Subject: Robotic grinding cells for aluminium die castings

We supply finishing equipment to die-casting plants. Several customers still hold castings against grinding belts by hand, and they can't find people for the job. We need an enclosed robotic grinding cell that we can deliver ready to run, 60 a year.

The first job is a door knob, a 72 mm ball on a 22 mm stem. Later castings go up to 500 x 400 x 200 mm. Each one gets two belt operations at 25 m/s or more, with up to 460 N between casting and belt, and then brushing, burring and countersinking. The robot must carry 25 kg, tooling included, on an ISO 9409-1-50-4-M6 flange.

Castings arrive in trays of 700 x 500 mm and up to 60 kg. The cell should hold two trays. Finished parts leave at one end, onto a bench between 800 and 950 mm high.

The bays allow 4.0 x 2.5 m and 2.5 m of height, and the floor 6.5 t. There is 380 V three-phase with 13 kW to spare, air at 6 bar, mains water, and two extraction ducts of 200 mm bore overhead. Aluminium dust must neither build up in the cell nor drift into the hall, and what is collected must come out without anyone climbing in. Setters want to watch the work from the front and the back. Guarding must follow ISO 10218-2 and ISO 14120.

We aim at a build cost of €95,000 a cell, robot included.

The builder is a general machine works. It has presses, welding, sheet-metal work, turning, milling, grinding, plastics, printing and wiring in house, and regular suppliers for forgings, castings, extrusions, gears, heat treatment and coating.

---

## What 460 N asks for

The press force sets the grinder, the wrist and the tower. A 3 kW belt motor at 28.8 m/s can pull 3,000 / 28.8 = 104 N for long, so I take 100 N of drag. While grinding, its drive must cap the torque there, because the motor's peak would pull 36 / 0.1 = 360 N. The other loads are 25 kg at the flange and 600 N on each table.

## Four layout choices

| Question | Chosen | Rejected, and why |
|---|---|---|
| What moves? | The arm brings the casting to the belt | Arm carries the grinder: motor 12.4, guided cylinders 7.3 and one wheel with tyre 5.8 make 25.5 kg, already over the payload |
| Two belt operations | One column that turns, a belt on each side | Two fixed columns: a second 420 x 595 foot takes floor that setters need inside the rear doors |
| Two trays | Shuttle tables at two heights | Turntable: two trays side by side sweep √(1,000² + 700²) = 1,220 mm; the shuttles are 860 wide |
| Dust | Washed down and caught in water | Dry filter: it stores dry aluminium dust inside the cell |

Water has its own price: wet aluminium gives off hydrogen. Five deck vents therefore lead from the tank's space into the extracted room, and a detector watches the air.

## A belt that gives way

The 100 mm belt runs over a 200 mm drive wheel, a 200 mm contact wheel and a 114 mm idler. The contact wheel floats 20 mm on a guided air cylinder, so the casting meets a force and not a fixed position. The cylinder pushes 750 N. Two belt spans at 210 N pull back 210 x 1.20 = 252 N, which leaves 498 N, before friction and belt drag, for the 460 N required.

The wheel overhangs the cylinder by 107 mm: 750 x 0.107 = 80 N m. Bushes 150 mm apart take this with 270 N on each of two rods. A second cylinder tensions the idler, and a screw tilts the idler to track the belt.

Brush, burr and countersink sit on the same column. A fixed station beside it holds a sander and a filer.

## Arm and tower drives

Links of 840 and 890 mm, with offsets of 75 and 215, reach 1,831 mm to the wrist centre. The cost aim leads to one drive used twice: the same gear case, servo, spur stage and hollow reducer turn both arm and tower, 120 a year. The same 3 kW servo also drives J2 and both belts.

| Axis | Static need, N m | Motor x ratio | Reducer | Rated |
|---|---|---|---|---|
| J1 | 460 x 0.65 = 299 | 12 x 126 = 1,512 | 980 | 980 |
| J2 | about 1,260, from planned link masses | 12 x 141 = 1,692 | 1,600 | 1,440 |
| J3 | 488, estimate | 4.8 x 125 = 600 | 495 | 495 |
| J4 | 48, estimate | 1.3 x 67.5 = 88 | 98 | 70 |
| J5 | 180 x 0.296 = 53, before drag and weight | 1.3 x 60 = 78 | 70 | 55 |
| J6 | 15, estimate | 1.25 x 50 = 62 | 39 | 39 |
| Tower | 460 x 0.205 = 94 | 1,512 | 980 | 980 |

J5 limits the grinding. The knob lies 296 mm from the wrist centre, so 460 N across the hand would need 136 N m. Heavy cuts are taught with the hand pointing at the wheel. Across the hand, the float must be turned down below 180 N, which would leave J5 only 2 N m for drag and weight; how far below has to be worked out for each pose.

J1's bearings see about 1,360 N m from the stretched arm. Adding 460 x 1.12 for grinding gives 1,880, against 2,450 allowed. The lower arm is a hollow iron casting with an 8 mm wall. Even J2's whole 1,260 N m on its slimmest section, 176 x 94 mm, gives under 10 MPa, so strength doesn't govern it.

## Base, tables and room

Arm, tower and rails must keep their places, so they share one ribbed iron base with a 45 mm deck. Doubling the deck would add 3.4 x 2.07 x 0.045 x 7,200 = 2,280 kg and break the 6.5 t limit.

The upper carriage is a portal. The lower table passes through with 353 mm above it, enough for a tray of 200 mm castings. The portal's 12 mm bridge sags about 0.25 mm under 600 N at mid-span.

Most of the front and of the roof is 8 mm polycarbonate, and both rear doors have windows. The loading corner opens as one locked door.

## How the pieces are made

At 60 a year a sand-casting pattern pays, but a press tool or plastics mould is hard to justify.

| Pieces | Material | Process and what it asks |
|---|---|---|
| Base | cast iron | sand-cast, 1° draft; seats ground to one plane |
| Arm foot, gear cases, shoulder, lower arm | cast iron | sand-cast over cores, 1.5° draft, machined |
| Elbow, forearm, wrist arm | aluminium A356 | sand-cast, machined; light beyond J3 |
| Hand housing, wheels | aluminium 6061 | turned from bar |
| Gears | 16MnCr5 | hobbed, case-hardened |
| Domed arm covers | PA12 | powder-printed, no mould |
| Pedestal, column | S235 plate | laser-cut, welded; pedestal dowel holes reamed afterwards |
| Room frame | S235 tube | sawn or bent, welded, then drilled |
| Panels; tank and curtain | DC01; stainless 304 | laser-cut, folded |
| Panes; loading door | PC; PET | routed; laser-cut and bent hot |
| Table carriages | S235, 5 and 12 mm | laser-cut, folded |

Motors, reducers, bearings, rails, cylinders, belts, air tools, pump, fan and switchgear are bought.

## Water, leads and hoses

The pump gives 60 l/min: 40 over a weir that faces the grinder, 20 along the deck to four drains. Both return to a tank under the base.

Most leads leave the cabinet low down. Those to the grinder run in deck ducts, those to the rear doors and the lamp under the roof. The arm's harness passes through the hollow J1, J4, J5 and J6, and in a conduit outside the lower arm. That loop follows 300° of J3's 458°, so the controller limits J3.

## Building and servicing

The base is levelled first, then the tank rolls in. Tables follow, then the grinder, built on a bench, and the arm, built joint by joint. The post for regripping castings, the pump, the water curtain and the conveyor come next, then cabinet, frame and walls. Leads go in before the front and roof close.

The tank draws out at the cabinet end, once the strainer and suction hose are lifted out of the deck. The end hatch comes off over the conveyor, and a cover in the weir opens the baffles.

## Check against the brief

The model that follows still lacks the changes asked for below; they all hold up its release, so no cell can be delivered ready to run yet.

| Target | Verdict |
|---|---|
| 4.0 x 2.5 x 2.5 m | Met when shut: 3.56 x 2.20 x 2.27 over handles and collars; open doors and the drawn tank reach beyond the bay; are the aisles free for them? |
| 6.5 t | Met: 5.5 t dry, 0.29 t of water in a brim-full tank (1.2 x 1.6 x 0.15 m) and 0.12 t of trays make 5.9 t |
| 60 a year | Met in the choice of processes; the works' hours for each cell are still to be reckoned |
| Door knob | Partly met: fingers fit the 22 mm stem; their hold under 460 N is to be tested |
| Castings to 500 x 400 x 200 | To be tested; they need their own grippers |
| 25 kg | Partly missed: J5 carries it only to 55 / 245 − 0.09 = 0.134 m beyond the flange; J3 has little margin. J3 to J6 need stronger drives, J5 for 136 N m plus drag and weight at the knob, and for more where later castings reach further out; J2 and J1's bearings must be reckoned again for the heavier wrist |
| ISO 9409-1-50-4-M6 flange | Partly missed: four M6 on a 50 mm circle, 31.5 mm recess, 6 mm pin hole; the flange is 112 mm across, so tools that centre on a 63 mm rim don't fit; its face needs that rim, so the stronger J6 reducer must have its screws outside it, not on a 62 mm circle as now |
| 460 N | Partly missed: only with the hand pointing at the wheel, otherwise less than 180 N until J3 to J6 are changed. The float's 38 N of margin must also cover its friction and the belt's drag, to be tested; a 50 mm bore, 1,963 x 0.6 = 1,178 N, must replace its 40, capped by the regulator to spare the guide |
| Two belt operations, 25 m/s | Met off load: 2,750 rpm x π x 0.2 m = 28.8 m/s; the speed under 460 N is to be tested |
| Brush, burr, countersink | Fitted, a 340 W air spindle for each; the arm's reach and clearance there are to be tested |
| Two trays, 700 x 500, 60 kg | Met: tops 780 x 600, 600 N each |
| Outfeed 800 to 950 mm | Met: 878 mm |
| 380 V, 13 kW | To be tested: the motors' ratings add up to about 18 kW, and the stronger arm drives and fan will add to that, but they don't all pull at once; the cycle's peak must be worked out, and the controls must hold it under 13 kW |
| 6 bar air | Partly missed: cylinders are sized at 6 bar, but a loss of 0.3 bar on the way uses up the float's 38 N; the 50 mm bore would cover it |
| Mains water | Met: a level control works the fill valve |
| Ducts of 200 mm | Met: collar bore 200, joined by a sleeve over both |
| Dust | Missed for now, and to be tested once mended; the room is the hood, with none at the wheels. Aluminium dust can explode, so a hood at the grinding point, clear of the turning tower, must lead it into the water curtain; its air flow has to be worked out, with a fan strong enough that no dust settles on the way. The collector's fan blows its washed air through the end wall into the hall, with whatever dust the water misses; that outlet must be joined to the works' extraction |
| Emptying from outside | Partly missed: the tank draws out from outside, but the strainer is lifted and the weir's baffles are cleaned from inside the room. The suction and strainer must move to the tank's front, with the hose led outside round the cabinet to the pump, and the baffles' cover to the collector's back, reached through the end wall; the suction's old hole in the deck must stay open as a sixth vent, or hydrogen gathers under it |
| View front and back | Met: clear panes over most of the front, and a 600 x 896 mm window with a lattice behind it in each rear door |
| ISO 10218-2, ISO 14120 | Not shown: the risk assessment, the performance levels of the safety functions and the guards' strength and distances must be worked out, and the stopping times tested |
| €95,000 | Not costed; parts and hours must be added up before release; shared drives and the lack of press tools serve it |

Three more weak spots remain, and I accept only the first. The arm stands still during a tray change, because nothing separates it from the loading corner. It has no mechanical stops and relies on monitored zones; J1 to J3 need hard stops just beyond their working angles, reckoned for full speed and load. The wrist arm's wall thins to about 2.3 mm in two core corners, so the core must be rounded there until the wall casts soundly, and the first casting must be inspected there.

design.py (build123d, millimetres) builds the pieces and their assembly, and ends with product, the parts list, where each made piece names the folder of its shop programs. Its other words: bodies: what moves as one, the first standing still; joins: how the copies of a body hold; joints: a tree, each at 0 in the pose drawn; stops: copies that meet at the end of a range; couples: gears, screws, belts and cables; cables: drawn only; order: each copy with the way it comes from, and how far; show: about six seconds of the product at work; carries: the load of its use; yearly: how many are made in a year; spec: the ratings, loads, sizes and flows of such a product; drives: what moves each axis; tools: tool points with their payload. Part 1 of 8:

FILE: design.py
"""Enclosed grinding cell: a six-axis arm, an indexing tower with two abrasive belts, two shuttle tables and a conveyor."""

import math
from bisect import bisect
from collections import defaultdict
from contextlib import contextmanager
from functools import cache
from itertools import accumulate

from build123d import *


# ---------------------------------------------------------------- patterns of places
# A place's +z is the side that a screw's head stands on; the screw and its holes share the place.

X, Y, Z = Vector(1, 0, 0), Vector(0, 1, 0), Vector(0, 0, 1)
HERE = [Location()]


def ring(pcd, count, z=0, start=0):
    return [Rot(0, 0, start + k * 360 / count) * Pos(pcd / 2, 0, z) for k in range(count)]


def spots(xs, ys, z=0):
    return [Pos(x, y, z) for x in xs for y in ys]


def both(v):
    return -v, v


def facing(normal, *points):
    across = X if abs(normal.Z) > 0.5 else Z.cross(normal)
    return [Location(Plane(p, x_dir=across, z_dir=normal)) for p in points]


def on(frames, places):
    return [f * p for f in (frames if isinstance(frames, list) else [frames]) for p in places]


def within(frame, places):
    return on(frame.inverse(), places)


def lifted(places, dz):
    return [p * Pos(0, 0, dz) for p in places]


def flipped(places, dz=0):
    return [p * Pos(0, 0, dz) * Rot(180, 0, 0) for p in places]


def cylinder_bolts(stroke):
    return spots(both((stroke + SLIDER_L) / 2 + 45), both(18), CYLINDER_FOOT)


def ears(height):
    return spots([0], both(height / 2 + 8), EAR)


# ---------------------------------------------------------------- screws, metric coarse

PITCH = {3: 0.5, 4: 0.7, 5: 0.8, 6: 1, 8: 1.25, 10: 1.5, 12: 1.75, 16: 2, 20: 2.5, 22: 1.5, 32: 1.5}
CLEAR = {3: 3.4, 4: 4.5, 5: 5.5, 6: 6.6, 8: 9, 10: 11, 12: 13.5, 16: 17.5}
COARSE = {6: 7, 8: 10}  # ISO 273 coarse, for screws that stand far apart
CAP_HEAD = {3: 5.5, 4: 7, 5: 8.5, 6: 10, 8: 13, 10: 16, 12: 18, 16: 24}
BUTTON_HEAD = {4: 7.6, 5: 9.5, 6: 10.5, 8: 14}
RIVET_NUT, RIVET_SINK = {4: (6, 11), 6: (9, 14)}, 1  # hole and length
CLINCH_NUT = {4: (5.4, 7.9, 2), 6: (8.7, 11, 4)}  # hole, body and height
LOCK_NUT = {4: (7, 3.2, 5), 6: (10, 5.2, 7), 10: (16, 8.4, 11.4)}  # flats, thread and height
EAR = 3  # fixing ears of bought devices
DRAFT, SPOT = 1.5, 2  # a spot face's depth in a cast wall

# ---------------------------------------------------------------- base and room

LENGTH, WIDTH, HEIGHT = 3400, 2080, 2200
UNDER, DECK, SKIRT_TOP = 80, 250, 272
SHEET, CORNER_R, HOOD_R = 2, 150, 100
DECK_T, BASE_WALL, RIB, FOOT_BOSS, BASE_DRAFT = 45, 36, 28, 52, 1
RIBS_X, RIBS_Y = (680, 1360, 2040, 2720), (693, 1386)
FEET = spots([76], [76, WIDTH - 76]) + spots([740], [34, WIDTH - 34]) + spots([2040, LENGTH - 36], [350, WIDTH - 350])
DRAIN, SUCTION = (1130, 1240), (330, 1150)
DECK_VENTS, VENT_D = spots([480, 1100], [150]) + spots([900], [1240]) + spots([480, 1000], [1790]), 24  # hydrogen rises from each pocket over the tank into the room
DECK_DRAINS = spots([1100], (357, 530, 745, 892))  # one in each channel between the rail beds
SKIRT_SEAM = 895
SKIRT_SCREWS = facing(-Y, (300, 0, 235), (780, 0, 235)) + facing(-X, (0, 300, 235), (0, 700, 235))
TANK_Y, TANK_LENGTH, TANK_DEPTH, TANK_FRONT_H, TANK_T = (150, 1930), 1200, 150, 220, 3
TANK_SIDES = (TANK_Y[0] + 40, TANK_Y[1] - 130)
TANK_LIFT, TANK_ROLLER_D, BAFFLES_X, BAFFLE_H = 5, 60, (600, 880), 90  # sludge settles between the drain and the pump
# The tank runs into a tunnel through the base's wall and ribs; its rim passes 20 under the roof, 15 with the cell on its castors
TUNNEL_Y, TUNNEL_END, TUNNEL_ROOF, TUNNEL_R = (TANK_SIDES[0] - 10, TANK_SIDES[1] + 10), TANK_LENGTH + 25, TANK_LIFT + TANK_DEPTH + 20, 12
STRAINER_FOOT, SUCTION_GAP = TANK_LIFT + TANK_T + 12, 8  # the suction hose ends clear of the basket's floor
TANK_ROLLERS = [facing(way, (x, y, TANK_ROLLER_D / 2))[0] for x in (120, 1080) for way, y in zip((-Y, Y), TANK_SIDES)]
TANK_SCREWS = facing(-X, *[(-TANK_T, y, 198) for y in (180, 610, 1040, 1470, 1900)])
TANK_SLOT, TANK_SLOT_UP = 28, 2  # the base may be levelled 8 down or 12 up while the tank stays on the floor
HANDLE_Y, HANDLE_LENGTH = (670, 1410), 72

TUBE, TUBE_WALL, TUBE_R, TOP_RAIL_H = 60, 3, 5, 100
BACK, END, PANE = WIDTH - 2 * SHEET, LENGTH - SHEET, 8
FRONT = SHEET + PANE
SILL_TOP, ROOF = DECK + TUBE, HEIGHT - SHEET
POST_TOP = ROOF - TOP_RAIL_H
WASHER_T, PANE_HOLE = 1.6, 8.5  # the panes swell and shrink under their washers
BACK_START, FASCIA_START, HOOD_START = 225, 2400, 3090
CROSS_RAILS_X = (2460, HOOD_START)
DOOR_X, DOOR_W, DOOR_GAP, DOOR_DEPTH = (1460, 2480), 760, 5, 40
DOOR_H = POST_TOP - SILL_TOP - 2 * DOOR_GAP
JAMB = DOOR_W / 2 + DOOR_GAP + TUBE / 2
BACK_POSTS = [Pos(x, BACK - TUBE / 2, SILL_TOP) for x in (BACK_START + TUBE / 2, DOOR_X[0] + JAMB, DOOR_X[1] + JAMB)]
LATCH_POSTS = [Pos(x - JAMB, BACK - TUBE / 2, SILL_TOP) for x in DOOR_X]
CORNER_POSTS = [Pos(END - TUBE / 2, BACK - TUBE / 2, SILL_TOP), Pos(END - TUBE / 2, FRONT + TUBE / 2, SILL_TOP) * Rot(0, 0, -90)]
POST_SCREWS = facing(Y, *[(0, TUBE / 2 + SHEET, z) for z in (150, 900, 1650)])
# Blanking screws in the fixing points for accessories: on the posts' inner faces, on the wall beside door 2, and on the cabinet's side
SPARE_Z = (836, 1338, 1840)
POST_SPARES, WALL_SPARES = facing(-Y, *[(0, -TUBE / 2, z - SILL_TOP) for z in SPARE_Z]), facing(-Y, *[(3040, BACK, z) for z in SPARE_Z])
SILL_BOLTS = spots([420, 940, 1970, 3200], [BACK - TUBE / 2], DECK + TUBE_WALL), spots([END - TUBE / 2], [250, 1000, 1850], DECK + TUBE_WALL)
BACK_RAIL_SCREWS = facing(Y, *[(x, BACK + SHEET, POST_TOP + 50) for x in (400, 1460, 2480, 3000, 3170)])
BACK_SILL_SCREWS = facing(Y, *[(x, BACK + SHEET, DECK + 30) for x in (650, 1650, 2650, 3130)])
END_RAIL_Z, HOOD_EDGE = POST_TOP - TUBE / 2, POST_TOP - 35
END_SCREWS = facing(X, *[(LENGTH, y, z) for z in (DECK + 30, END_RAIL_Z - 15) for y in (500, 1150, 1700)])
HOOD_SCREWS = spots([HOOD_START + 15], [300, 1040, 1780], HEIGHT) + spots([3220], [FRONT + 30, BACK - 30], HEIGHT)
ROOF_PADS, ROOF_PAD_T = spots([152, 806], [BACK - 30], ROOF + PANE), 3
# Roof and front are divided into panes that the router takes from stock sheet
ROOF_SEAMS, FRONT_SEAMS, SEAM_GAP, TOP_TUBE = (640, 1290, CROSS_RAILS_X[0]), (1660, 2530), 2, 40
BACK_RAIL_PANES = spots((540, 1190, 1600, 2360, 2560, 2990), [BACK - 30], ROOF + PANE)
LEFT_RAIL_PANES = spots([30], (900, 1500), ROOF + PANE)
ROOF_RAIL_PANES = spots([CROSS_RAILS_X[0] + d for d in both(16)], (400, 1000, 1600), ROOF + PANE)
FRONT_RAIL_PANES = spots((2600, 2990), [FRONT + TUBE / 2], ROOF + PANE)
TOP_RAIL_PANES = spots((200, 540, 740, 1190, 1390, 1870, 2350), [FRONT + TOP_TUBE / 2], ROOF + PANE) + spots([FRONT + TOP_TUBE / 2], [450], ROOF + PANE)
ROOF_SCREWS = BACK_RAIL_PANES + LEFT_RAIL_PANES + ROOF_RAIL_PANES + FRONT_RAIL_PANES + TOP_RAIL_PANES
PANE_TOP_SCREWS = facing(-Y, *[(x, SHEET, ROOF - TOP_TUBE / 2) for x in (900, 1540, 1780, 2280)])
FASCIA_SCREWS = facing(-Y, *[(x, 0, POST_TOP + 50) for x in (2470, 2650, 3150)])
FRONT_SCREWS = facing(-Y, *[(x, 0, 235) for x in (1050, 1800, 2550, 3300)])
GUARD_SCREWS = facing(-Y, *[(x, 0, 261) for x in (1000, 1500, 1820, 2370, 2700, 3200)])
WINDOW_Z, DIAMOND_W, DIAMOND_H, DIAMONDS, LATTICE_BAR, LATTICE_T, WINDOW_T = 1353, 120, 128, (5, 7), 12, 4, 4
WINDOW_W, WINDOW_H, WINDOW_R, WINDOW_RIM = DIAMONDS[0] * DIAMOND_W, DIAMONDS[1] * DIAMOND_H, 30, 40
DOORS = facing(Y, *[(x, BACK, WINDOW_Z) for x in DOOR_X])
DOOR_BOTTOM = SILL_TOP + DOOR_GAP - WINDOW_Z
WINDOW_SCREWS = spots(both(WINDOW_W / 2 + 20), both(WINDOW_H / 3)) + spots([0], both(WINDOW_H / 2 + 20))
DOOR_RAILS = spots([0], both(WINDOW_H / 2 + 75), -SHEET)
DOOR_STOP = Pos(-DOOR_W / 2 - 55, DOOR_RAILS[0].position.Y, SHEET)  # over the post
DOOR_PULL, PULL_SIZE = Pos(DOOR_W / 2 - 60, -WINDOW_H / 2 - 200), (40, 110)
HINGE_LEAF, HINGE_T, HINGE_L = 22, 6, 100
DOOR_HINGES = spots([-(DOOR_W + DOOR_GAP) / 2], (-650, 400))
SWITCH_L, BOLT_L, LATCH_H = 70, 110, 28
LATCH_SEATS = [facing(-Y, (x, -TUBE / 2, z))[0] * Rot(0, 0, 90) for x, z in ((0, 1668), (0, 910), (0, 290))]
LATCHED_DOORS, LATCH_SCREWS = (0, 0, 1), spots([0], both(15), LATCH_H)
ESCAPE, ESCAPE_D = Pos(0, -48, LATCH_H), 30  # on a guard lock's inner face
# The hatch lies on the wall's outer face, and is drawn off over the conveyor's head with all that it carries
HATCH_Y, HATCH_Z, OPENING_Y, OPENING_Z, HATCH_LAP = (100, 790), (700, 1810), (100, 725), (760, 1172), 28
HATCH_FACE, HATCH_NEAR = LENGTH + SHEET, 55
HATCH_SCREWS = facing(X, *[(HATCH_FACE, y, z) for y in (HATCH_Y[0] - HATCH_LAP / 2, HATCH_Y[1] + HATCH_LAP / 2) for z in (728, 840, 1540, 1720)])
HATCH_SWITCH = facing(-X, (END, 830, 1790))[0]
HATCH_RIB_L, HATCH_RIB_W, HATCH_RIB_T = 600, 30, 20
HATCH_RIB = facing(-X, (LENGTH, 432, 1735))[0]
HATCH_RIB_SCREWS = spots(both(250), [0], HATCH_RIB_T)
HATCH_KNOB = facing(-X, (LENGTH, 750, 965))[0]
# A shutter outside the hatch closes the conveyor's opening to 5.5 over the belt; it is drawn raised
SHUTTER_Y, SHUTTER_H, SHUTTER_T, SHUTTER_GAP, SHUTTER_STROKE, SHUTTER_FLANGE = (80, 740), 310, 4, 2.5, 290, 38
SHUTTER_Z = OPENING_Z[1] + 1
LIFT_W, LIFT_D, LIFT_SLIDER, LIFT_CAP, LIFT_REACH = 40, 38, 100, 30, 37
LIFT_L = SHUTTER_STROKE + LIFT_SLIDER + 2 * LIFT_CAP
LIFT = facing(X, (HATCH_FACE, SHUTTER_Y[1] + LIFT_REACH, SHUTTER_Z + (SHUTTER_H - SHUTTER_STROKE) / 2))[0]
SHUTTER_SCREWS = facing(-X, *[(-LIFT_REACH - SHUTTER_T, SHUTTER_STROKE / 2 + y, 26) for y in both(30)])
SHUTTER_INLET, WATER_INLET = facing(X, (LENGTH, 865, 1470))[0], facing(Y, (620, BACK + SHEET, 440))[0]
# The guard round the conveyor's head: its sides, floor, top and nose, and the gap that it leaves to the belt
NOSE_Y, NOSE_Z, NOSE_X, NOSE_R, NIP_GAP = (101, 724), (756, 879), (3362, 3484.5), 36, 4
# Stop buttons at the conveyor's end and inside between the doors, the reset beside the doors, and two radars that watch the room
STOP_BOXES, BOX_W, BOX_D, RESET_H = facing(X, (LENGTH, 980, 1300)) + facing(-Y, (sum(DOOR_X) / 2, BACK, 1500)), 72, 44, 130
RESET_BOX = facing(Y, (930, BACK + SHEET, 1450))[0]
RADARS, RADAR_H = facing(X, (220, 1500, 1950)) + facing(-X, (END, 1525, 1920)), 80
WALL_SLOTS = facing(X, (LENGTH, 887, 1090), (LENGTH, 887, 1165))
COLLARS, COLLAR_D, COLLAR_H, COLLAR_FLANGE = spots([2320], [1293, 1835], ROOF + PANE), 204, 60, 250
COLLAR_SCREWS = flipped(ring(230, 4, -PANE, 45))
# At a seam, a clear fin is glued to one pane and the next pane is screwed to blocks on the fin
FIN_L, FIN_W, BLOCK_SIDE, BLOCK_LONG = 1820, 100, 30, 40
FRONT_FINS = [Pos(x, FRONT, SKIRT_TOP) for x in FRONT_SEAMS]
ROOF_FINS = [Pos(x, (WIDTH - FIN_L) / 2, ROOF) * Rot(-90, 0, 0) for x in ROOF_SEAMS[:2]]
SEAM_BLOCKS = [Location(Plane((0, 0, FIN_L / 2 + z), x_dir=Z, z_dir=-X)) for z in (-600, 0, 600)]
BLOCK_WALL, BLOCK_END = facing(-Y, (-10, 0, BLOCK_SIDE / 2)), facing(-Z, (10, BLOCK_SIDE / 2, 0))
# The loading door is the whole corner: a clear sheet on a welded frame, hung on one post and shut against the other. It opens 1030 wide
GATE_POST_W, GATE_TUBE, GATE_T, GATE_GAP, GATE_LAP, POST_FOOT_T = 50, 30, 6, 4, 14, 6
LOCK_POST, HINGE_POST = Pos(805, FRONT + GATE_TUBE / 2, DECK), Pos(FRONT + GATE_TUBE / 2, 779, DECK) * Rot(0, 0, -90)
GATE_X, GATE_Y = LOCK_POST.position.X - GATE_POST_W / 2 - GATE_GAP, HINGE_POST.position.Y - GATE_POST_W / 2 - GATE_GAP  # the frame's ends
GATE_Z, GATE_SWING = (SKIRT_TOP + 8, ROOF - TOP_TUBE - 8), 90
HOOPS = [Pos(0, 0, GATE_Z[0] + GATE_TUBE / 2), Pos(0, 0, GATE_Z[1] - GATE_TUBE / 2)]
STILE_L = GATE_Z[1] - GATE_Z[0] - 2 * GATE_TUBE
LOCK_STILE = Pos(GATE_X - GATE_TUBE / 2, FRONT + GATE_TUBE / 2, GATE_Z[0] + GATE_TUBE)
HINGE_STILE = Pos(FRONT + GATE_TUBE / 2, GATE_Y - GATE_TUBE / 2, GATE_Z[0] + GATE_TUBE) * Rot(0, 0, -90)
STILE_NUTS = facing(-Y, *[(0, -GATE_TUBE / 2, z) for z in (90, 630, 1180, 1720)])
HOOP_NUTS = facing(-Y, (250, FRONT, 0), (550, FRONT, 0)) + facing(-X, (FRONT, 250, 0), (FRONT, 550, 0))
GATE_NUTS = on([LOCK_STILE, HINGE_STILE], STILE_NUTS) + on(HOOPS, HOOP_NUTS)
GATE_HINGES = facing(-X, *[(FRONT, GATE_Y + GATE_GAP / 2, z) for z in (550, 1880)])
GATE_STOP = Pos(FRONT, GATE_Y + GATE_GAP / 2, HOOPS[1].position.Z)
GATE_LOCK, GATE_LOCK_SCREWS, STRIKE_T = facing(Y, (0, GATE_TUBE / 2, 965))[0], spots([0], both(30), LATCH_H), 6
GATE_HANDLE, HANDLE_SPAN = facing(-Y, (0, -GATE_TUBE / 2 - GATE_T, 1020))[0], 120
GATE_HANDLE_SCREWS = flipped(spots([0], both(HANDLE_SPAN / 2), -GATE_T - GATE_TUBE))
LOCK_POST_NUTS, POST_FOOT_BOLT = facing(-Y, *[(11, -GATE_TUBE / 2, z) for z in (90, 400, 1150, 1780)]), [Pos(0, 38, POST_FOOT_T)]
GUARD_START = GATE_X + 2 * GATE_GAP + GATE_LAP
LAMP, LAMP_L = Pos(1790, 1400, ROOF) * Rot(180, 0, 90), 760

# ---------------------------------------------------------------- control cabinet and button post

CABINET = Location(Plane((-40, 1460, DECK), x_dir=-Y, z_dir=-X))
CABINET_W, CABINET_H, CABINET_D, CABINET_DOOR_D, CABINET_DOOR_GAP = 1300, POST_TOP - DECK, 260, 25, 12
CABINET_SIDE = 1460 - CABINET_W / 2
LARGE_WASHER_T = 2.5
CABINET_BOLTS = spots((60, 170), (950, 1350, 1880), DECK + SHEET)
CABINET_TIES = flipped(spots([TUBE / 2], (1000, 1460, 1920), POST_TOP - SHEET))  # into the left rail
RIM_W, RIM_T, GASKET_INSET, GASKET_W, GASKET_SQUEEZE = 42, 4, 22, 12, 3
CABINET_HINGES = [Pos(-CABINET_W / 2, y, -CABINET_DOOR_D) * Rot(0, -90, 0) for y in (300, 1550)]
RECESS_X, RECESS_Y, RECESS_W, RECESS_H, RECESS_D = 205, 852, 510, 1225, 50
PANEL, PANEL_SIZE = Pos(RECESS_X, 1260, -RECESS_D), (340, 365)
SCREEN, SCREEN_SIZE = Pos(RECESS_X, 912, -RECESS_D), (430, 285)
PENDANT = Pos(RECESS_X, 465, -RECESS_D)
HOOK = PENDANT * Pos(0, 150, 0)
# The pendant's lead runs through the recess's floor onto a spring reel behind the door
PENDANT_INLET, FAIRLEAD_D = facing(Y, (RECESS_X, RECESS_Y - RECESS_H / 2, -20))[0], 20
REEL_D, REEL_T, REEL_MOUTH = 180, 56, 70
REEL, REEL_STUDS = Pos(RECESS_X - REEL_MOUTH, 140, -SHEET) * Rot(180, 0, 0), spots(both(REEL_D / 2 + 14), [0])
PANEL_STOP = Pos(-105, -135, 22)
VENTS, VENT_SIZE = spots([87, 338], [1574]), (155, 155)
DOOR_BUFFER = Pos(-CABINET_W / 2, 925, -CABINET_DOOR_D - 12) * Rot(0, -90, 0)
LOCK, LOCK_D, LOCK_SCREWS = Pos(577, 950, 0), 22, flipped(spots([0], both(55), -SHEET))
TONGUE_T, TONGUE_L, LOCK_SQUARE = 4, 45, 8
TONGUE_Z = -CABINET_DOOR_D - RIM_T - 0.5
MOUNTING_Z, MOUNTING_SIZE, MOUNTING_T = -238, (1200, 1540), 4
MOUNTING_Y = 1010
# Width, height, depth and seats of the switchgear on the mounting plate
GEAR = {
    "Breakers": (200, 120, 90, [(-450, 1620)]),
    "Contactor": (70, 130, 120, [(-230, 1620), (-130, 1620)]),
    "Safety relay": (130, 110, 115, [(0, 1620)]),
    "Power supply": (140, 125, 130, [(170, 1620)]),
    "PLC": (260, 110, 85, [(420, 1620)]),
    "Robot controller": (300, 300, 135, [(-400, 1220)]),
    "Servo amplifier": (420, 360, 135, [(-350, 740)]),
    "Servo drive": (90, 260, 130, [(-80, 1220), (40, 1220), (160, 1220)]),
    "Inverter": (80, 160, 130, [(260, 740), (360, 740), (460, 740)]),
    "Vision computer": (200, 150, 70, [(420, 1280)]),
    "Valve island": (220, 90, 70, [(430, 400)]),
    "Air service unit": (150, 150, 80, [(150, 400)]),
    "Earth bar": (200, 24, 20, [(-150, 330)]),
    "Branch breakers": (220, 90, 80, [(50, 900)]),
    "Fuse block": (180, 90, 80, [(50, 660)]),
}
BOARD, BOARD_SIZE, BOARD_T, STANDOFF_H = Pos(420, 1020, MOUNTING_Z), (120, 80), 1.6, 10
STANDOFF_D = 4.2
BOARD_SUPPLY, BOARD_INPUTS, BOARD_OUTPUTS = (-54, 15), (-54, -15), [(54, y) for y in (21, 7, -7, -21)]  # screw terminals
BOARD_HOLES = spots(both(BOARD_SIZE[0] / 2 - 5), both(BOARD_SIZE[1] / 2 - 5))
CABLE_SLOTS = [(-400, 300), (0, 140), (300, 140)]  # middle and width
SLOT_Y, SLOT_H = 54, 80
SIDE_COVER = facing(-Y, (112, CABINET_SIDE, 670))[0]
MAINS, AIR_IN = facing(Y, (60, CABINET_SIDE + CABINET_W, 420), (140, CABINET_SIDE + CABINET_W, 420))
MAIN_SWITCH, *OUTLETS = facing(Y, *[(100, CABINET_SIDE + CABINET_W, z) for z in (1600, 720, 940)])
MAIN_SWITCH_SIZE, MAIN_SWITCH_D = (90, 90), 60
# Earth points on the cabinet, its door, the frame and the base, and the two ends of the door's stay
CABINET_EARTH, DOOR_EARTH = facing(-Y, (150, CABINET_SIDE + CABINET_W - SHEET, 540))[0], CABINET * Pos(-560, 330, -SHEET) * Rot(180, 0, 0)
FRAME_EARTH, BASE_EARTH = facing(-Y, (BACK_START + TUBE / 2, BACK - TUBE, 400))[0] * Rot(0, 0, 90), Pos(290, 1800, DECK) * Rot(0, 0, 180)
STAY_ENDS = [CABINET * Pos(-400, CABINET_H - SHEET, -70) * Rot(90, 0, 0), CABINET * Pos(-400, CABINET_H - 80, -SHEET) * Rot(180, 0, 0)]
LUG_T, LUG_L = 1.2, 24
SIDE_COVER_SIZE, SIDE_COVER_SCREWS = (190, 390), spots(both(55), (-90, 160), SHEET)
DETECTOR = facing(-Y, (150, CABINET_SIDE, 2010))[0]
SIDE_SPARES = facing(-Y, *[(x, CABINET_SIDE, 1908) for x in (56, 104)])
SCANNER = facing(-Y, (85, CABINET_SIDE, 1400))[0]
SOUNDER = facing(-X, (0, 960, POST_TOP + 50))[0] * Rot(0, 0, 90)

DETECTOR_H, SCANNER_H, SOUNDER_L = 90, 720, 110
SMALL_BUSH, LARGE_BUSH = 13, 40  # holes for cable bushes
SENSOR_INLETS = [DETECTOR * Pos(0, -DETECTOR_H / 2 - 30), SCANNER * Pos(0, -SCANNER_H / 2 - 30)]

BUTTON_POST, BUTTON_POST_W, BUTTON_POST_D, BUTTON_POST_Z = Pos(SKIRT_SEAM, 0, 0), 90, 60, (170, 1075)
BUTTONS = facing(-X, *[(-BUTTON_POST_W / 2, -BUTTON_POST_D / 2, z) for z in (1019, 947, 886, 825, 764)])
BUTTON_POST_BOLTS = facing(-Y, *[(x, -TUBE_WALL, z) for z in (195, 235) for x in both(30)])
SHIM_T = 0.7  # fills the base's draft behind the low screws
BUTTON_D, POST_INLET = 22, facing(-Y, (20, -TUBE_WALL, 260))
# A covered window behind the buttons gives a straight way to their nuts and terminals
POST_WINDOW, POST_WINDOW_SIZE, POST_COVER_SIZE = facing(X, (BUTTON_POST_W / 2, -BUTTON_POST_D / 2, 886))[0], (42, 316), (50, 360)
POST_COVER_SCREWS = spots([0], both(170), SHEET)

# ---------------------------------------------------------------- drives
# Servo: flange, length, spigot, bolt circle, screw, shaft, shaft length, key, thread in the shaft's end
LARGE_SERVO = dict(side=130, length=225, spigot=110, pcd=145, screw=8, shaft=24, reach=52, key=8, flange=14, centre=8)
ELBOW_SERVO = dict(side=100, length=165, spigot=80, pcd=115, screw=6, shaft=19, reach=40, key=6, flange=10, centre=6)
SMALL_SERVO = dict(side=60, length=125, spigot=50, pcd=70, screw=5, shaft=14, reach=30, key=5, flange=8, centre=5)
# Reducer: the flange seats on z = 0, the spigot lies below it and the output face at z = out
J1 = dict(od=250, pcd=230, n=8, screw=10, flange=15, spigot=205, depth=25, neck=200, out=48, face=160, opcd=130, on=8, oscrew=12, bore=60, input=86, floor=62, seal=(55, 70, 8))
J2 = dict(od=238, pcd=218, n=12, screw=10, flange=16, spigot=195, depth=42, neck=190, out=46, face=160, opcd=120, on=10, oscrew=12, bore=0, input=40)
J3 = dict(od=170, pcd=154, n=12, screw=6, flange=12, spigot=138, depth=30, neck=132, out=34, face=110, opcd=86, on=8, oscrew=10, bore=0, input=32)
J4 = dict(od=146, pcd=132, n=8, screw=6, flange=10, spigot=112, depth=30, neck=110, out=32, face=92, opcd=70, on=8, oscrew=6, bore=32, input=52, floor=49, seal=(28, 40, 7))
J6 = dict(od=115, pcd=102, n=8, screw=4, flange=7, spigot=90, depth=27, neck=88, out=23, face=76, opcd=62, on=8, oscrew=4, bore=29, input=38)
PILOT, INPUT_PROUD, SEAL_H, SEAL_STRETCH, SEAL_SQUEEZE, CENTRE_TUBE_WALL = 4, 5, 5, 0.02, 0.8, 1.5
SPIGOT_PLAY, SLIP, GLUE_GAP, RING_PRESS, JOURNAL_PRESS = 0.12, 0.03, 0.04, 0.02, 0.01  # on the diameter
WHEEL_PRESS = 0.04  # a turning outer ring stays tight in aluminium through a rise of 40 to 60 K, and keeps some of its C3 play
DOWEL = {"deck": (12, 32), "case": (12, 24), "wrist": (8, 20), "hand": (6, 16)}  # diameter and length, half of it in each piece
DOWEL_TRAVEL, DOWEL_SPARE = 2, 2  # a dowel's slot: its straight length, and the room over the dowel's end
SHAFT_SHOULDER, HUB_OVERHANG = 4, 0.5  # a keyed hub stands past the shaft's end, so that its washer clamps it on the shoulder
HUB_WASHER = {8: (34, 4), 5: (20, 3)}
# Spur stage: module, teeth of gear and pinion, face width, screw circle, screw, pinion's hub and where its teeth start
J1_STAGE = dict(module=2, gear=98, pinion=28, width=20, pcd=73, screw=5, hub=40, start=33)
J4_STAGE = dict(module=1.5, gear=60, pinion=24, width=12, pcd=42, screw=4, hub=24, start=21)
BACKLASH = 0.12
J1_OFFSET = J1_STAGE["module"] * (J1_STAGE["gear"] + J1_STAGE["pinion"]) / 2
J4_OFFSET = J4_STAGE["module"] * (J4_STAGE["gear"] + J4_STAGE["pinion"]) / 2
CASE_R, CASE_H, CASE_ROOM, CASE_LOBE, CABLE_BORE, PINION_ROOM, PINION_DEPTH = 140, 84, J1["floor"], 142, J1["seal"][1], 66, 64
J1_MOTOR = Pos(-J1_OFFSET, 0, -CASE_H)
CASE_BOLTS = spots([84], both(26), -CASE_ROOM) + spots([38, -26], both(50), -CASE_ROOM)
CASE_DOWELS = flipped([Pos(112, 40, -CASE_H), Pos(6, -52, -CASE_H)])
CASE_PORTS = flipped(spots([-30], both(86), -CASE_H))  # grease in and out

# ---------------------------------------------------------------- the arm

ARM_AT, HEADING, LEAN, WRIST_BEND = (1432, 1490), -2, 13, 90
J2_UP, J2_OUT, LOWER_ARM, J4_UP, FOREARM, FLANGE_OUT = 425, 75, 840, 215, 890, 90
FOOT_SIDE, FOOT_PLATE, FOOT_FACE, FOOT_D, FOOT_WALL, FOOT_ROOF = 343, 26, 100, 270, 18, 22
FOOT_BOLTS = spots(both(140), both(140), FOOT_PLATE)
FOOT_DOWELS = [Pos(155, 95), Pos(-95, -155)]
FOOT_SOCKET, SOCKET_HOLE, SOCKET_H = facing(-X, (-FOOT_SIDE / 2, 0, 44))[0], (108, 36), 76  # heavy-duty connector, size 24 B
SOCKET_BOSS, SOCKET_WAY = 78, (-FOOT_SIDE / 2 + 16, -85, -58, 58)
SOCKET_SCREWS = spots(both(65), both(16), 6)
J2_SEAT, J3_SEAT = 104, 78  # from the arm's middle plane
SHOULDER_R, SHOULDER_L, SHOULDER_ROOM, J2_MOTOR_Z, NECK_X, NECK_HALF, NECK_FLOOR = 128, 174, 224, -69, (-125, 65), 70, 30
SHOULDER_FOOT = FOOT_FACE + J1["out"] + CASE_H - J2_UP
J2_MOTOR = Pos(0, 0, J2_MOTOR_Z) * Rot(0, 0, 90)  # its angled plug hangs over the neck
SHOULDER_COVER_H, COVER_WALL = 150, 4
SHOULDER_COVER_SCREWS = flipped(ring(240, 4, -SHOULDER_L - 8, 45))
J2_PORTS = flipped(spots(both(92), [0], J2_MOTOR_Z - SPOT))  # grease in and out
CONDUIT_HOLE = Pos(-J2_OUT, -140, -J2_SEAT + NECK_HALF)
J3_STEP = J2_SEAT + J2["out"] - J3_SEAT - J3["out"]
ARM_WALL, ARM_MID, HUB_WALL = 8, 45, 22
# x along the link, y0 to y1 from front to rear, z0 to z1 outward, fullness, widest line
LOWER_ROWS = [(-128, -128, 128, 6, 112, 6, ARM_MID), (20, -126, 134, 6, 112, 6, ARM_MID), (115, -92, 150, 8, 108, 5, ARM_MID), (270, -48, 170, 4, 98, 4.5, ARM_MID), (430, -22, 172, -6, 88, 4.5, ARM_MID),
              (600, -22, 154, -14, 80, 4.5, ARM_MID), (720, -46, 130, -18, 76, 5, ARM_MID), (820, -86, 100, -18, 76, 6, ARM_MID), (932, -92, 92, -18, 76, 6, ARM_MID)]
LOWER_ENDS = dict(start=(128, "z"), end=(92, "z"))
# Hub: place along the link, its reducer, output face, boss, outer face, opening
HUBS = [(0, J2, 0, 240, 112, 156), (LOWER_ARM, J3, -J3_STEP, 172, 76, 108)]
HUB_CAP_T, HUB_LAND, HUB_RELIEF = 3, 16, 6
HUB_VENTS = spots([0], both(16))
CLAMPS, CLAMP_PAD, CONDUIT_D = [Pos(120, 92, 110) * Rot(0, 0, 12), Pos(650, 100, 82) * Rot(0, 0, -10)], 72, 26
ELBOW_BARREL, ELBOW_BOX, ELBOW_DEPTH, J3_MOTOR_Z, ELBOW_WALL = 174, (-128, 86, -92, 82), 150, -46, 10
J3_PORTS = flipped(spots([0], both(58), J3_MOTOR_Z))  # grease in and out
ELBOW_NECK = [(-20, -76), (100, -76, 70), (228, 48, 70), (240, 180), (126, 180), (126, 70, 10), (-20, 70)]
ELBOW_WAY = [(96, -58), (216, 56), (218, 104), (174, 104), (174, 140), (137, 140), (137, 58), (96, 58)]
ELBOW_NECK_HALF = 62
J4_REAR, J4_SEAT, J4_NOSE, J4_MOTOR_Z, J4_TURN, DRUM_D, DRUM_ROOM = 116, 238, 256, -68, -30, 246, 214
DRUM = [(J4_REAR, DRUM_D), (168, DRUM_D), (200, 202), (230, 176), (J4_NOSE, 170)]  # x and diameter
J4_MOTOR = Rot(0, 0, J4_TURN) * Pos(J4_OFFSET, 0, J4_MOTOR_Z)
J4_PORTS = flipped([Rot(0, 0, J4_TURN + a) * Pos(48, 0, J4_MOTOR_Z - SPOT) for a in both(100)])  # grease in and out
GEAR_COVER_T = 4
GEAR_COVER_Z = J4_REAR - J4_SEAT - GEAR_COVER_T
GEAR_COVER_SCREWS = flipped([Rot(0, 0, a) * Pos(113, 0, GEAR_COVER_Z) for a in (40, 110, 170, 235)])
MOTOR_BOX = (-40, 128, -126, 30, 220)  # across, upright and length, from the J4 axis
MOTOR_BOX_SCREWS = [Pos(x, y, GEAR_COVER_Z + GEAR_COVER_T) for x, y in ((-28, -88), (-28, 19), (88, 19), (30, -90))]
ELBOW_COVER_H = 72
ELBOW_COVER_SCREWS = flipped(spots((-110, 68), (-74, 64), -ELBOW_DEPTH - 8))
JUNCTION = Pos(190, 66, -J3_SEAT + ELBOW_NECK_HALF) * Rot(0, 0, -20)
FOREARM_END, FOREARM_D, FOREARM_WALL, FOREARM_ROOT = 600, (164, 146), 7, 12
FOREARM_L = FOREARM_END - J4_SEAT - J4["out"]
WRIST_FLANGE, WRIST_ROOT = 14, FOREARM_END - FOREARM
WRIST_BOLTS = [Rot(a, 0, 0) * facing(X, (WRIST_ROOT + WRIST_FLANGE, 64, 0))[0] for a in (78, 102, 180, 258, 282)]
WRIST_DOWELS = [Rot(a, 0, 0) * facing(X, (WRIST_ROOT, 64, 0))[0] for a in (30, 210)]
WRIST_ROWS = [(-284, -50, 134, -53, 53, 6, 0), (-240, -44, 134, -53, 53, 6, 0), (-175, 0, 134, -53, 53, 6, 0), (-110, 60, 134, -55, 55, 7, 0), (-55, 62, 134, -68, 68, 8, 0), (-5, 62, 134, -75, 75, 8, 0), (75, 62, 134, -75, 75, 8, 0)]
WRIST_ENDS, WRIST_POCKET = dict(start=(12, "flat"), end=(75, "y")), (-266, 68, 118)  # its rear end, height and round part
WRIST_COVER_SCREWS = facing(Y, *[(x, 131, z) for x, half in ((-240, 39), (-110, 41), (35, 55)) for z in both(half)])
CHEEK, J5_SEAT, WRIST_SIDE, J5_AXIS_Y = 62, 72, 128, 95  # from the arm's middle plane
J5_CASE, J5_CASE_H, J5_PCD, J5_FACE, J5_BORE, J5_OPCD, J5_MOTOR_X = 112, 46, 98, 66, 24, 48, -135
J5_SPIGOT, HAND_PILOT, HAND_DOWEL = 80, 30, Pos(0, 22)
HAND_PILOT_SEAT = HAND_PILOT + 0.05  # pilot and dowel go in together
HAND_D, HAND_FLAT, HAND_REAR, J6_SEAT, HAND_CAP_H = 120, 55, -40, 55, 52
STATOR_D, STATOR_L, STATOR_BORE, ROTOR_BORE, WINDING = 70, 18, 51, 40, 5
J6_BEARING, J6_BEARING_Z, BRAKE_Z, BRAKE_H, ENCODER_H, J6_BORE = (20, 32, 7), -15, -20, 20, 8, 14
LINER_L, LINER_T = -J6_BEARING_Z - J6_BEARING[2], 1.5  # the stator stands on an insulating ring; its end turns keep 2 from the housing
J6_TUBE_D, J6_TUBE_WALL, J6_TUBE_L = 12, 1, 135  # keeps hose and lead off the fast shaft
DISC_SEAT, RING_SEAT = 18, 17  # steps of the shaft, whose shoulders place the brake disc and the encoder ring
RING_TOP = BRAKE_Z - BRAKE_H - 2
HAND_CHANNEL = Pos(0, 44, HAND_REAR)
HAND_CAP_SCREWS = flipped(ring(104, 4, HAND_REAR - 6, 45))
BRAKE_SCREWS = flipped(ring(48, 3, BRAKE_Z - BRAKE_H - ENCODER_H))
FLANGE_D, TOOL_PCD, TOOL_PILOT = 112, 50, 31.5  # ISO 9409-1-50-4-M6
CHANGER_D, MASTER_H, CHANGER_H, BRACKET_T, GRIPPER_DROP, GRIPPER_X = 92, 34, 100, 8, 92, -28
BRACKET_W, BRACKET_BEND, BRACKET_NECK_R = 72, 10, 8
CHANGER_SCREWS = spots((8, 32), both(24), CHANGER_H + BRACKET_T)
GRIPPER_D, GRIPPER_L, GRIPPER_RING, JAW_STROKE = 100, 60, 146, 8
JAW_SPARE = 2  # the stroke that is left when the fingers close on the stem
JAW_OPEN = JAW_STROKE - JAW_SPARE
GRIPPER_SCREWS = ring(84, 4, BRACKET_T, 45)
GUARD_CONE = (128, 84, 68)  # root, tip and length
CONE_SCREWS = flipped(ring(116, 3, 0, 90))
STEM_D, KNOB_D, FINGER_L = 22, 72, 70

FOOT = Pos(*ARM_AT, DECK)
TURRET = FOOT * Rot(0, 0, HEADING)
J1_AT = TURRET * Pos(0, 0, FOOT_FACE + J1["out"]) * Rot(180, 0, 0)
J2_AT = TURRET * Pos(J2_OUT, -J2_SEAT, J2_UP) * Rot(90, 0, 0)
LOWER = J2_AT * Pos(0, 0, J2["out"]) * Rot(0, 0, 90 + LEAN)
J3_AT = LOWER * Pos(LOWER_ARM, 0, -J3_STEP - J3["out"]) * Rot(0, 0, -90 - LEAN)
J4_IN_ELBOW = Pos(J4_SEAT, J4_UP, -J3_SEAT) * Rot(0, 90, 0)
J4_AT = J3_AT * J4_IN_ELBOW
FORE = J4_AT * Pos(0, 0, J4["out"])
WRIST = J3_AT * Pos(FOREARM, J4_UP, -J3_SEAT) * Rot(-90, 0, 0)
J5_IN_WRIST = Pos(0, J5_SEAT, 0) * Rot(90, 0, 0)
J5_MOTOR = Pos(J5_MOTOR_X, 0, J5_SEAT - J5_AXIS_Y) * Rot(0, 90, 0)
HAND = WRIST * Rot(0, 90 + WRIST_BEND, 0)
TOOL = HAND * Pos(0, 0, FLANGE_OUT)
GRIPPER_IN_TOOL = Pos(GRIPPER_X, 0, CHANGER_H + GRIPPER_DROP) * Rot(0, 90, 0)
GRIPPER = TOOL * GRIPPER_IN_TOOL

# ---------------------------------------------------------------- grinding tower

TOWER = Pos(2430, 1045, 0)
PEDESTAL_X, PEDESTAL_Y, PEDESTAL_TOP, PEDESTAL_T, PEDESTAL_PLATE, PEDESTAL_SEAT = 155, (-385, 160), 905, 12, 20, 800
PEDESTAL_BOLTS = spots(both(182), (-340, -110, 180), DECK + PEDESTAL_PLATE)
PEDESTAL_HALF, PEDESTAL_DOWELS = 210, [Pos(182, 40, DECK), Pos(-182, -225, DECK)]
INDEX_IN_TOWER = Pos(0, 0, PEDESTAL_SEAT + CASE_H) * Rot(0, 0, 90)
COLUMN_W, COLUMN_D, COLUMN_WALL, COLUMN_TOP, COLUMN_FOOT_T, CAP_T = 300, 250, 12, 1870, 20, 12
COLUMN_FOOT = PEDESTAL_SEAT + CASE_H + J1["out"] - PILOT
COLUMN_DRAINS = spots(both(115), both(90), COLUMN_FOOT + COLUMN_FOOT_T)
CAP_SCREWS = spots(both(90), both(COLUMN_D / 2 - COLUMN_WALL / 2), COLUMN_TOP + CAP_T)
HAND_HOLE, HAND_HOLE_SIZE = facing(X, (COLUMN_W / 2, 0, 1020))[0], (160, 100)  # under each belt motor's plugs
HAND_HOLE_SCREWS = spots(both(HAND_HOLE_SIZE[0] / 2 + 8), both(HAND_HOLE_SIZE[1] / 2 + 6), SHEET)
# A belt head's frame lies on the column's side: x along the cell, y up, z outward
HEADS = [Rot(0, 0, a) * Pos(0, -COLUMN_D / 2, 0) * Rot(90, 0, 0) for a in (0, 180)]
PLATE_T, PLATE_X, PLATE_Y = 20, (-280, 60), (1000, COLUMN_TOP)
PLATE_BOLTS = spots((-90, -22), [1338 + 89 * k for k in range(5)], PLATE_T)
SPARE_SEAT = Pos(-56, 1752, PLATE_T)
WHEEL_Z, BELT_W, BELT_T, WHEEL_D, HUB_D, IDLER_D, IDLER_CROWN = 30, 100, 1.5, 200, 176, 114, 0.6
DRIVE_WHEEL, CONTACT_WHEEL, IDLER = (-68, 1149), (-350, 1514), (-25, 2031)
WHEEL_BEARING, BEARING_Z, AXLE_D, AXLE_SEAT = (25, 52, 15), 35, 32, 28  # 6205 C3
SLIDE_W, SLIDE_T, SLIDE_PLATE, GUIDE_RODS, SLIDE_HOLES = 120, 54, 12, 46, 28
YOKE_T, YOKE_SIDE, YOKE_REACH, IDLER_REACH, IDLER_OFFSET = 15, 80, 35, 91, 15
# The float rests on its outer stop until the work pushes it back; the tensioner stands at mid-stroke and takes up the belt that this frees.
# The float's bushes lie 150 apart, and so take the overhung wheel's 80 N m with 270 N each.
FLOAT, TENSION = dict(stroke=20, out=20, length=195, holes=(14, 100)), dict(stroke=50, out=25, length=110, holes=(14, 56))
FLOAT_AT = Pos(CONTACT_WHEEL[0] - YOKE_REACH, CONTACT_WHEEL[1], -SLIDE_T / 2) * Rot(0, -90, 0) * Rot(0, 0, -90)
TENSION_AT = Pos(IDLER[0] - IDLER_OFFSET, IDLER[1] - IDLER_REACH, PLATE_T + SLIDE_T / 2) * Rot(-90, 0, 0)
TENSION_PORT, CHECK_VALVE_L = COLUMN_TOP + CAP_T + 10, 30
CHECK_VALVE = facing(Y, (0, SLIDE_T / 2, TENSION_PORT - TENSION_AT.position.Y))[0]
YOKE_SCREWS = spots(both(24), [-6], YOKE_T)
YOKE = Pos(0, SLIDE_T / 2 + AXLE_SEAT, YOKE_T) * Rot(180, 0, 0)  # its heel, from the float's plate
# Tracking: the idler's axle stands on a bar that hangs on a pin in a channel. The low screw tilts it 0.8 degrees a turn and the high one locks it;
# both are turned from behind, over the column's cap and outside the belt
FORK_W, FORK_D, FORK_WALL, FORK_TOP, BAR_W, BAR_T, BAR_GAP, PIVOT_D, PIVOT_Z = 50, 30, 7, 140, 35, 20, 4, 10, 116
BAR_FRONT = FORK_WALL + BAR_GAP + BAR_T

FORK = Pos(IDLER_OFFSET, PLATE_T + SLIDE_T / 2 - AXLE_SEAT + BAR_FRONT) * Rot(0, 0, 180)  # the channel's back, from the tensioner's plate
PIVOT, BAR_AXLE = facing(X, (FORK_W / 2, BAR_FRONT - BAR_T / 2, PIVOT_Z)), facing(Y, (0, BAR_FRONT, IDLER_REACH))
TRACKING_SCREWS = facing(-Y, (0, 0, 30), (0, 0, 131))
SPINDLES = [HEADS[0] * Pos(205, 1785, 0), HEADS[0] * Pos(205, 1372, 0), HEADS[1] * Pos(205, 1372, 0)]
SPINDLE_PLATE_T = 12
SPINDLE_PLATE_BOLTS = spots([-100], both(35), SPINDLE_PLATE_T)
SPINDLE_SCREWS = ring(88, 3, SPINDLE_PLATE_T + 10)
CAMERA, CAMERA_SIZE, CAMERA_BLOCK_L = Pos(-250, 100, COLUMN_TOP), (540, 110, 80), 85
CAMERA_BLOCK_SCREWS = spots([25], (-38, 0, 38), CAP_T)
CAMERA_SCREWS = facing(X, *[(CAMERA_BLOCK_L, y, -50) for y in both(25)])
TOWER_VALVES, TOWER_PORT = facing(X, (COLUMN_W / 2, 0, 1230))[0], facing(X, (COLUMN_W / 2, 60, 1440))[0]
VALVES_H, VALVE_BOX_H = 150, 190
SHIELD_X, SHIELD_Y, SHIELD_Z = -285, -755, (610, 1040)
SHIELD_SCREWS = facing(-Y, *[(x, PEDESTAL_Y[0] - 4, z) for x in (-110, -30) for z in (650, 870)])
NOZZLES = facing(-X, *[(SHIELD_X, y, 990) for y in (-735, -700, -665)])
STATION_X, STATION_Y, STATION_Z, STATION_T, SHELF_T, SHELF_X = -260, (-365, -105), (570, 906), 15, 10, -450
STATION_BOLTS = facing(-X, *[(STATION_X, y, z) for y in (-330, -140) for z in (630, 850)])
SHELF_SCREWS = spots([STATION_X + STATION_T / 2], (-225, -175, -125), STATION_Z[1] + SHELF_T)
TOOL_SCREWS = flipped(spots(both(18), [0], -SHELF_T))
STATION_VALVE = facing(-X, (STATION_X, -255, 770))[0]
SANDER, FILER = Pos(-385, -125, STATION_Z[1] + SHELF_T), Pos(-290, -320, STATION_Z[1] + SHELF_T)

# ---------------------------------------------------------------- tables, conveyor, regrip post, water

RAIL_X, RAIL_L, BED_W, BED_H, RAIL_PITCH = 1142, 1680, 60, 50, 60
RAIL_W, RAIL_H, BLOCK_L, BLOCK_TOP, BLOCK_HOLES = 23, 22, 84, 40, 35  # size 25 profile rail
UPPER_RAILS, LOWER_RAILS = (285, 965), (430, 820)
BEDS = spots([RAIL_X], UPPER_RAILS + LOWER_RAILS, DECK + BED_H)
RAIL_SCREWS = spots(range((RAIL_PITCH - RAIL_L) // 2, RAIL_L // 2, RAIL_PITCH), [0], RAIL_H - 9)
CARRIAGE_Z, TABLE_Y, TABLE_SIZE, TABLE_T, CARRIAGE_T = DECK + BED_H + BLOCK_TOP, 625, (780, 600), 15, 5
UPPER_X, UPPER_TOP, UPPER_STROKE, LEG_W, LEG_DEPTH, LEG_OUT, BRIDGE_T, UPPER_BLOCKS = 584, 880, 900, 512, 75, 45, 12, 190
LOWER_X, LOWER_TOP, LOWER_STROKE, TROUGH_L, TROUGH_W, LOWER_BLOCKS = 1690, 500, 1050, 440, 480, 155
UPPER_TABLE_X = 630
LEG_H = UPPER_TOP - TABLE_T - BRIDGE_T - CARRIAGE_Z
LEGS = [Pos(UPPER_X, y, CARRIAGE_Z) * Rot(0, 0, a) for y, a in zip(UPPER_RAILS, (0, 180))]
BLOCK_SCREWS = spots(both(BLOCK_HOLES / 2), both(BLOCK_HOLES / 2), CARRIAGE_T)
TABLE_SCREWS = spots(both(192), both(165))
BRIDGE_SCREWS = flipped(spots(both(200), [0], LEG_H - CARRIAGE_T))
SLIDER_L, UPPER_CYLINDER_Y = 160, 1060
UPPER_CYLINDER, LOWER_CYLINDER = Pos(UPPER_X + UPPER_STROKE / 2, UPPER_CYLINDER_Y, DECK), Pos(LOWER_X - LOWER_STROKE / 2, TABLE_Y, DECK)
SLIDER_SCREWS = spots(both(50), [0], CARRIAGE_T)
DRIVER_SCREWS = facing(-Y, *[(x, -LEG_OUT - 2 * CARRIAGE_T, 55) for x in (*both(20), *both(55))])
GUARDS, GUARD_L, GUARD_H = [Pos(290, 610, DECK), Pos(1995, 610, DECK) * Rot(0, 0, 180)], 710, 225
GUARD_T, CYLINDER_FOOT = 4, 12
GUARD_BOLTS = spots([-49], both(160), GUARD_T)

CONVEYOR = Pos(2202, 410, 831)  # the tail roller's middle
CONVEYOR_L, CONVEYOR_W, BEAM_W, BEAM_H, ROLLER_D, BAND_T, END_PLATE_T = 1230, 420, 30, 80, 89, 2, 15
BAND_W, BEAM_GAP = CONVEYOR_W - 2 * BEAM_W - 24, 46
ROLLER_BEARING = (20, 42, 12)  # 6004
END_FLOAT, ROLLER_FLANGE, ROLLER_PLUG = 0.2, 3, 25  # room behind each outer ring; the stub's shoulder and plug in the tube
END_PLATES = [Pos(x, y * (CONVEYOR_W / 2 + END_PLATE_T / 2), 0) * Rot(90 * -y, 0, 0) * Rot(0, 0, a) for x, a in ((0, 0), (CONVEYOR_L, 180)) for y in (-1, 1)]
END_PLATE_L, END_PLATE_SCREWS = 120, spots((65, 100), [0], END_PLATE_T / 2)
TAKE_UP, TAKE_UP_BOLT = 10, Pos(140, 0, END_PLATE_T / 2)  # the belt is tensioned and tracked at the tail
JACK_SCREWS = facing(X, *[(END_PLATE_L + 40, y, 0) for y in both(20)])
TRESTLES_X, LEG_TUBE, PAD_T, BRACE_RUN = (110, 610), 40, 8, 170
TRESTLE_H = 831 - BEAM_H / 2 - DECK
FOOT_PADS, PAD_BOLT = spots(TRESTLES_X, both(CONVEYOR_W / 2 - BEAM_W / 2), DECK - 831), [Pos(-52, 0, PAD_T)]
GUIDE_H, GUIDE_START = 42, 75
GUIDE_SCREWS_X = (-450, 0, 450)

REGRIP, REGRIP_TUBE, REGRIP_H, REGRIP_FOOT_T = Pos(2030, 1830, DECK), (120, 80), 1085, 15
REGRIP_WALL, REGRIP_R = 8, 12
REGRIP_BOLTS = spots((-130, 90), both(62), REGRIP_FOOT_T)
SWIVEL = facing(-Y, (0, -REGRIP_TUBE[1] / 2, 985))[0]
SWIVEL_SCREWS = spots(both(40), both(62), 14)
PUMP, PUMP_H, PUMP_T = Pos(580, 1170, DECK), 520, 6
PUMP_BOLTS, PUMP_SCREWS = spots(both(60), [120], PUMP_T), spots(both(45), both(64), PUMP_H + 6)
CURTAIN = Location(Plane((3330, 1525, DECK), x_dir=-Y, z_dir=-X))
CURTAIN_W, CURTAIN_H, CURTAIN_D, CURTAIN_T, SUMP_H, FAN_D = 850, 1500, 250, 3, 230, 250
CURTAIN_BOLTS = on(CURTAIN, facing(Y, *[(x, CURTAIN_T, z) for x in both(CURTAIN_W / 2 + 24) for z in (50, 200)]))
FEED, OUTFALL, NIPPLE_L = facing(Y, (-300, CURTAIN_H + CURTAIN_T, 130))[0], Pos(-115, 32, CURTAIN_D + CURTAIN_T), 50
FEED_D, OUTFALL_D, NIPPLE_WALL, DRAIN_SPIGOT = 20, 40, 2, 70
WEIR_Z, WEIR_FOOT, WEIR_TOP, POOL_W, POOL_DEPTH, MIST_BAFFLE_W = 170, 110, 1420, 80, 100, 115
MIST_BAFFLES = [Pos(0, 400 + 180 * k, WEIR_Z - 1 if k % 2 else CURTAIN_T + 1) * Rot(245 if k % 2 else 115, 0, 0) for k in range(4)]
FAN = Pos(0, 1300, 0) * Rot(180, 0, 0)
FAN_FLANGE = 6
GRILLE_SLOT = 6  # ISO 13857 asks for 10 behind such a slot; the blades are 21 behind it
FAN_SCREWS = spots(both(125), both(125), FAN_FLANGE)
FAN_COVER, FAN_OPENING, FAN_COVER_W = facing(X, (LENGTH, CURTAIN.position.Y, DECK + FAN.position.Y))[0], 310, 370  # the fan comes out through the wall
FAN_COVER_SCREWS = spots(both(170), both(170), SHEET)
# A cover in the weir opens the baffles and the floor behind it for cleaning; what seeps past it runs into the sump
CLEAN_OUT, CLEAN_OUT_SIZE, CLEAN_OUT_RIM = Pos(0, 760, WEIR_Z + SHEET), (700, 960), 36
CLEAN_OUT_SCREWS = [Pos(x * (CLEAN_OUT_SIZE[0] + CLEAN_OUT_RIM) / 2, y * (CLEAN_OUT_SIZE[1] + CLEAN_OUT_RIM) / 4, SHEET) for x in (-1, 0, 1) for y in range(-2, 3) if x or abs(y) == 2]
# What watches the collector: water flow and suction on its far side, the level and the make-up valve over the pump's bay
(FLOW_SWITCH, AIR_SWITCH), FLOW_SWITCH_H, AIR_SWITCH_H = facing(Y, *[(x, CURTAIN.position.Y + CURTAIN_W / 2, z) for x, z in ((3130, 1300), (3270, 1450))]), 110, 70
LEVEL_CONTROL, LEVEL_CONTROL_H, LEVEL_NOSES = Pos(420, 1630, DECK), 60, spots(both(50), [0])
# A bar of flat jets washes the deck under the contact wheel, along the rails to the drains
FLUSH_BAR, FLUSH_H, FLUSH_FOOT_T = Pos(1945, 0, DECK), 95, 6
FLUSH_BOLTS = spots([-28], [drain.position.Y for drain in DECK_DRAINS[::3]], FLUSH_FOOT_T)
# A tread plate on pillars covers the leads and hoses where one steps in
TREAD, TREAD_T, PILLAR_H = [(1875, 1880), (2145, 1880), (2145, 1260), (3060, 1260), (3060, 2012), (1875, 2012)], 6, 65
PILLARS = spots((2190, 2620, 3025), (1300, 1560, 1800), DECK) + spots((1910, 2300, 2720), [1994], DECK)
DUCTS, DUCT_L, DUCT_W, DUCT_H = [Pos(760, 1490, DECK), Pos(720, 1936, DECK), Pos(1490, 1936, DECK), Pos(2980, 875, DECK) * Rot(0, 0, 90)], 760, 100, 66
DUCT_SCREWS = [Pos(s * 300, s * (DUCT_W / 2 + 16), SHEET) for s in (-1, 1)]

# ---------------------------------------------------------------- features, used inside BuildPart

CUT = Mode.SUBTRACT


def block(x0, x1, y0, y1, z0, z1, places=HERE, mode=Mode.ADD, r=0):
    """A block between those faces; r rounds its edges along z."""
    solid = Solid.make_box(x1 - x0, y1 - y0, z1 - z0, Plane((x0, y0, z0)))
    with Locations(*places):
        add(solid.fillet(r, solid.edges().filter_by(Axis.Z)) if r else solid, mode=mode)


def slab(w, h, z0, z1, places=HERE, mode=Mode.ADD, r=0):
    block(-w / 2, w / 2, -h / 2, h / 2, z0, z1, places, mode, r)


def rod(d, z0, z1, places=HERE, mode=Mode.ADD):
    with Locations(*lifted(places, (z0 + z1) / 2)):
        Cylinder(d / 2, z1 - z0, mode=mode)


def drill(d, depth, places, under=0):
    """Holes that start so far under their places."""
    rod(d, -under - depth, -under, places, CUT)


def tap(m, depth, places, under=0):
    """Blind threads, with three pitches of core hole below them."""
    drill(m, depth, places, under)
    drill(round(m - PITCH[m], 1), 3 * PITCH[m], places, under + depth)


def dowel_holes(kind, places):
    """Reamed holes, deeper than their dowels by room for the drill's point."""
    d, length = DOWEL[kind]
    drill(d, (length + d) / 2, places)


def slot_depth(kind):
    return DOWEL[kind][1] / 2 + DOWEL_SPARE


def slot_floor(kind, pair):
    """The floor of the slot for the first of two dowels; it points at the second."""
    first, second = pair
    mouth = Plane(first.position, x_dir=second.position - first.position, z_dir=Plane(first).z_dir)
    with BuildSketch(mouth.offset(-slot_depth(kind))) as floor:
        SlotCenterToCenter(DOWEL_TRAVEL, DOWEL[kind][0] + SLIP)
    return floor.sketch


def dowel_slot(kind, pair):
    """The dowel in the reamed hole places the piece; the one in this slot only keeps it from turning."""
    extrude(slot_floor(kind, pair), slot_depth(kind), mode=CUT)


def counterbore(m, grip, sink, places):
    drill(CLEAR[m], grip, places)
    rod(CAP_HEAD[m] + 2, 0, sink, places, CUT)


def spun(outline, places=HERE, mode=Mode.ADD):
    """A body of revolution about z from its (radius, z) corners."""
    with BuildSketch(Plane.XZ) as half:
        Polygon(*outline, align=None)
    with Locations(*places):
        add(Solid.revolve(half.sketch.face(), 360, Axis.Z), mode=mode)


def outline(corners, r=0, plane=Plane.XY):
    """A polygon with round corners; a third number is that corner's own radius."""
    with BuildSketch(plane) as shape:
        Polygon(*[c[:2] for c in corners], align=None)
        for c in corners:
            if radius := c[2] if len(c) > 2 else r:
                fillet(shape.vertices().sort_by_distance((*c[:2], 0))[0], radius)
    return shape.sketch


def plate(corners, t, plane=Plane.XY, r=0, mode=Mode.ADD):
    extrude(outline(corners, r, plane), t, dir=plane.z_dir, mode=mode)
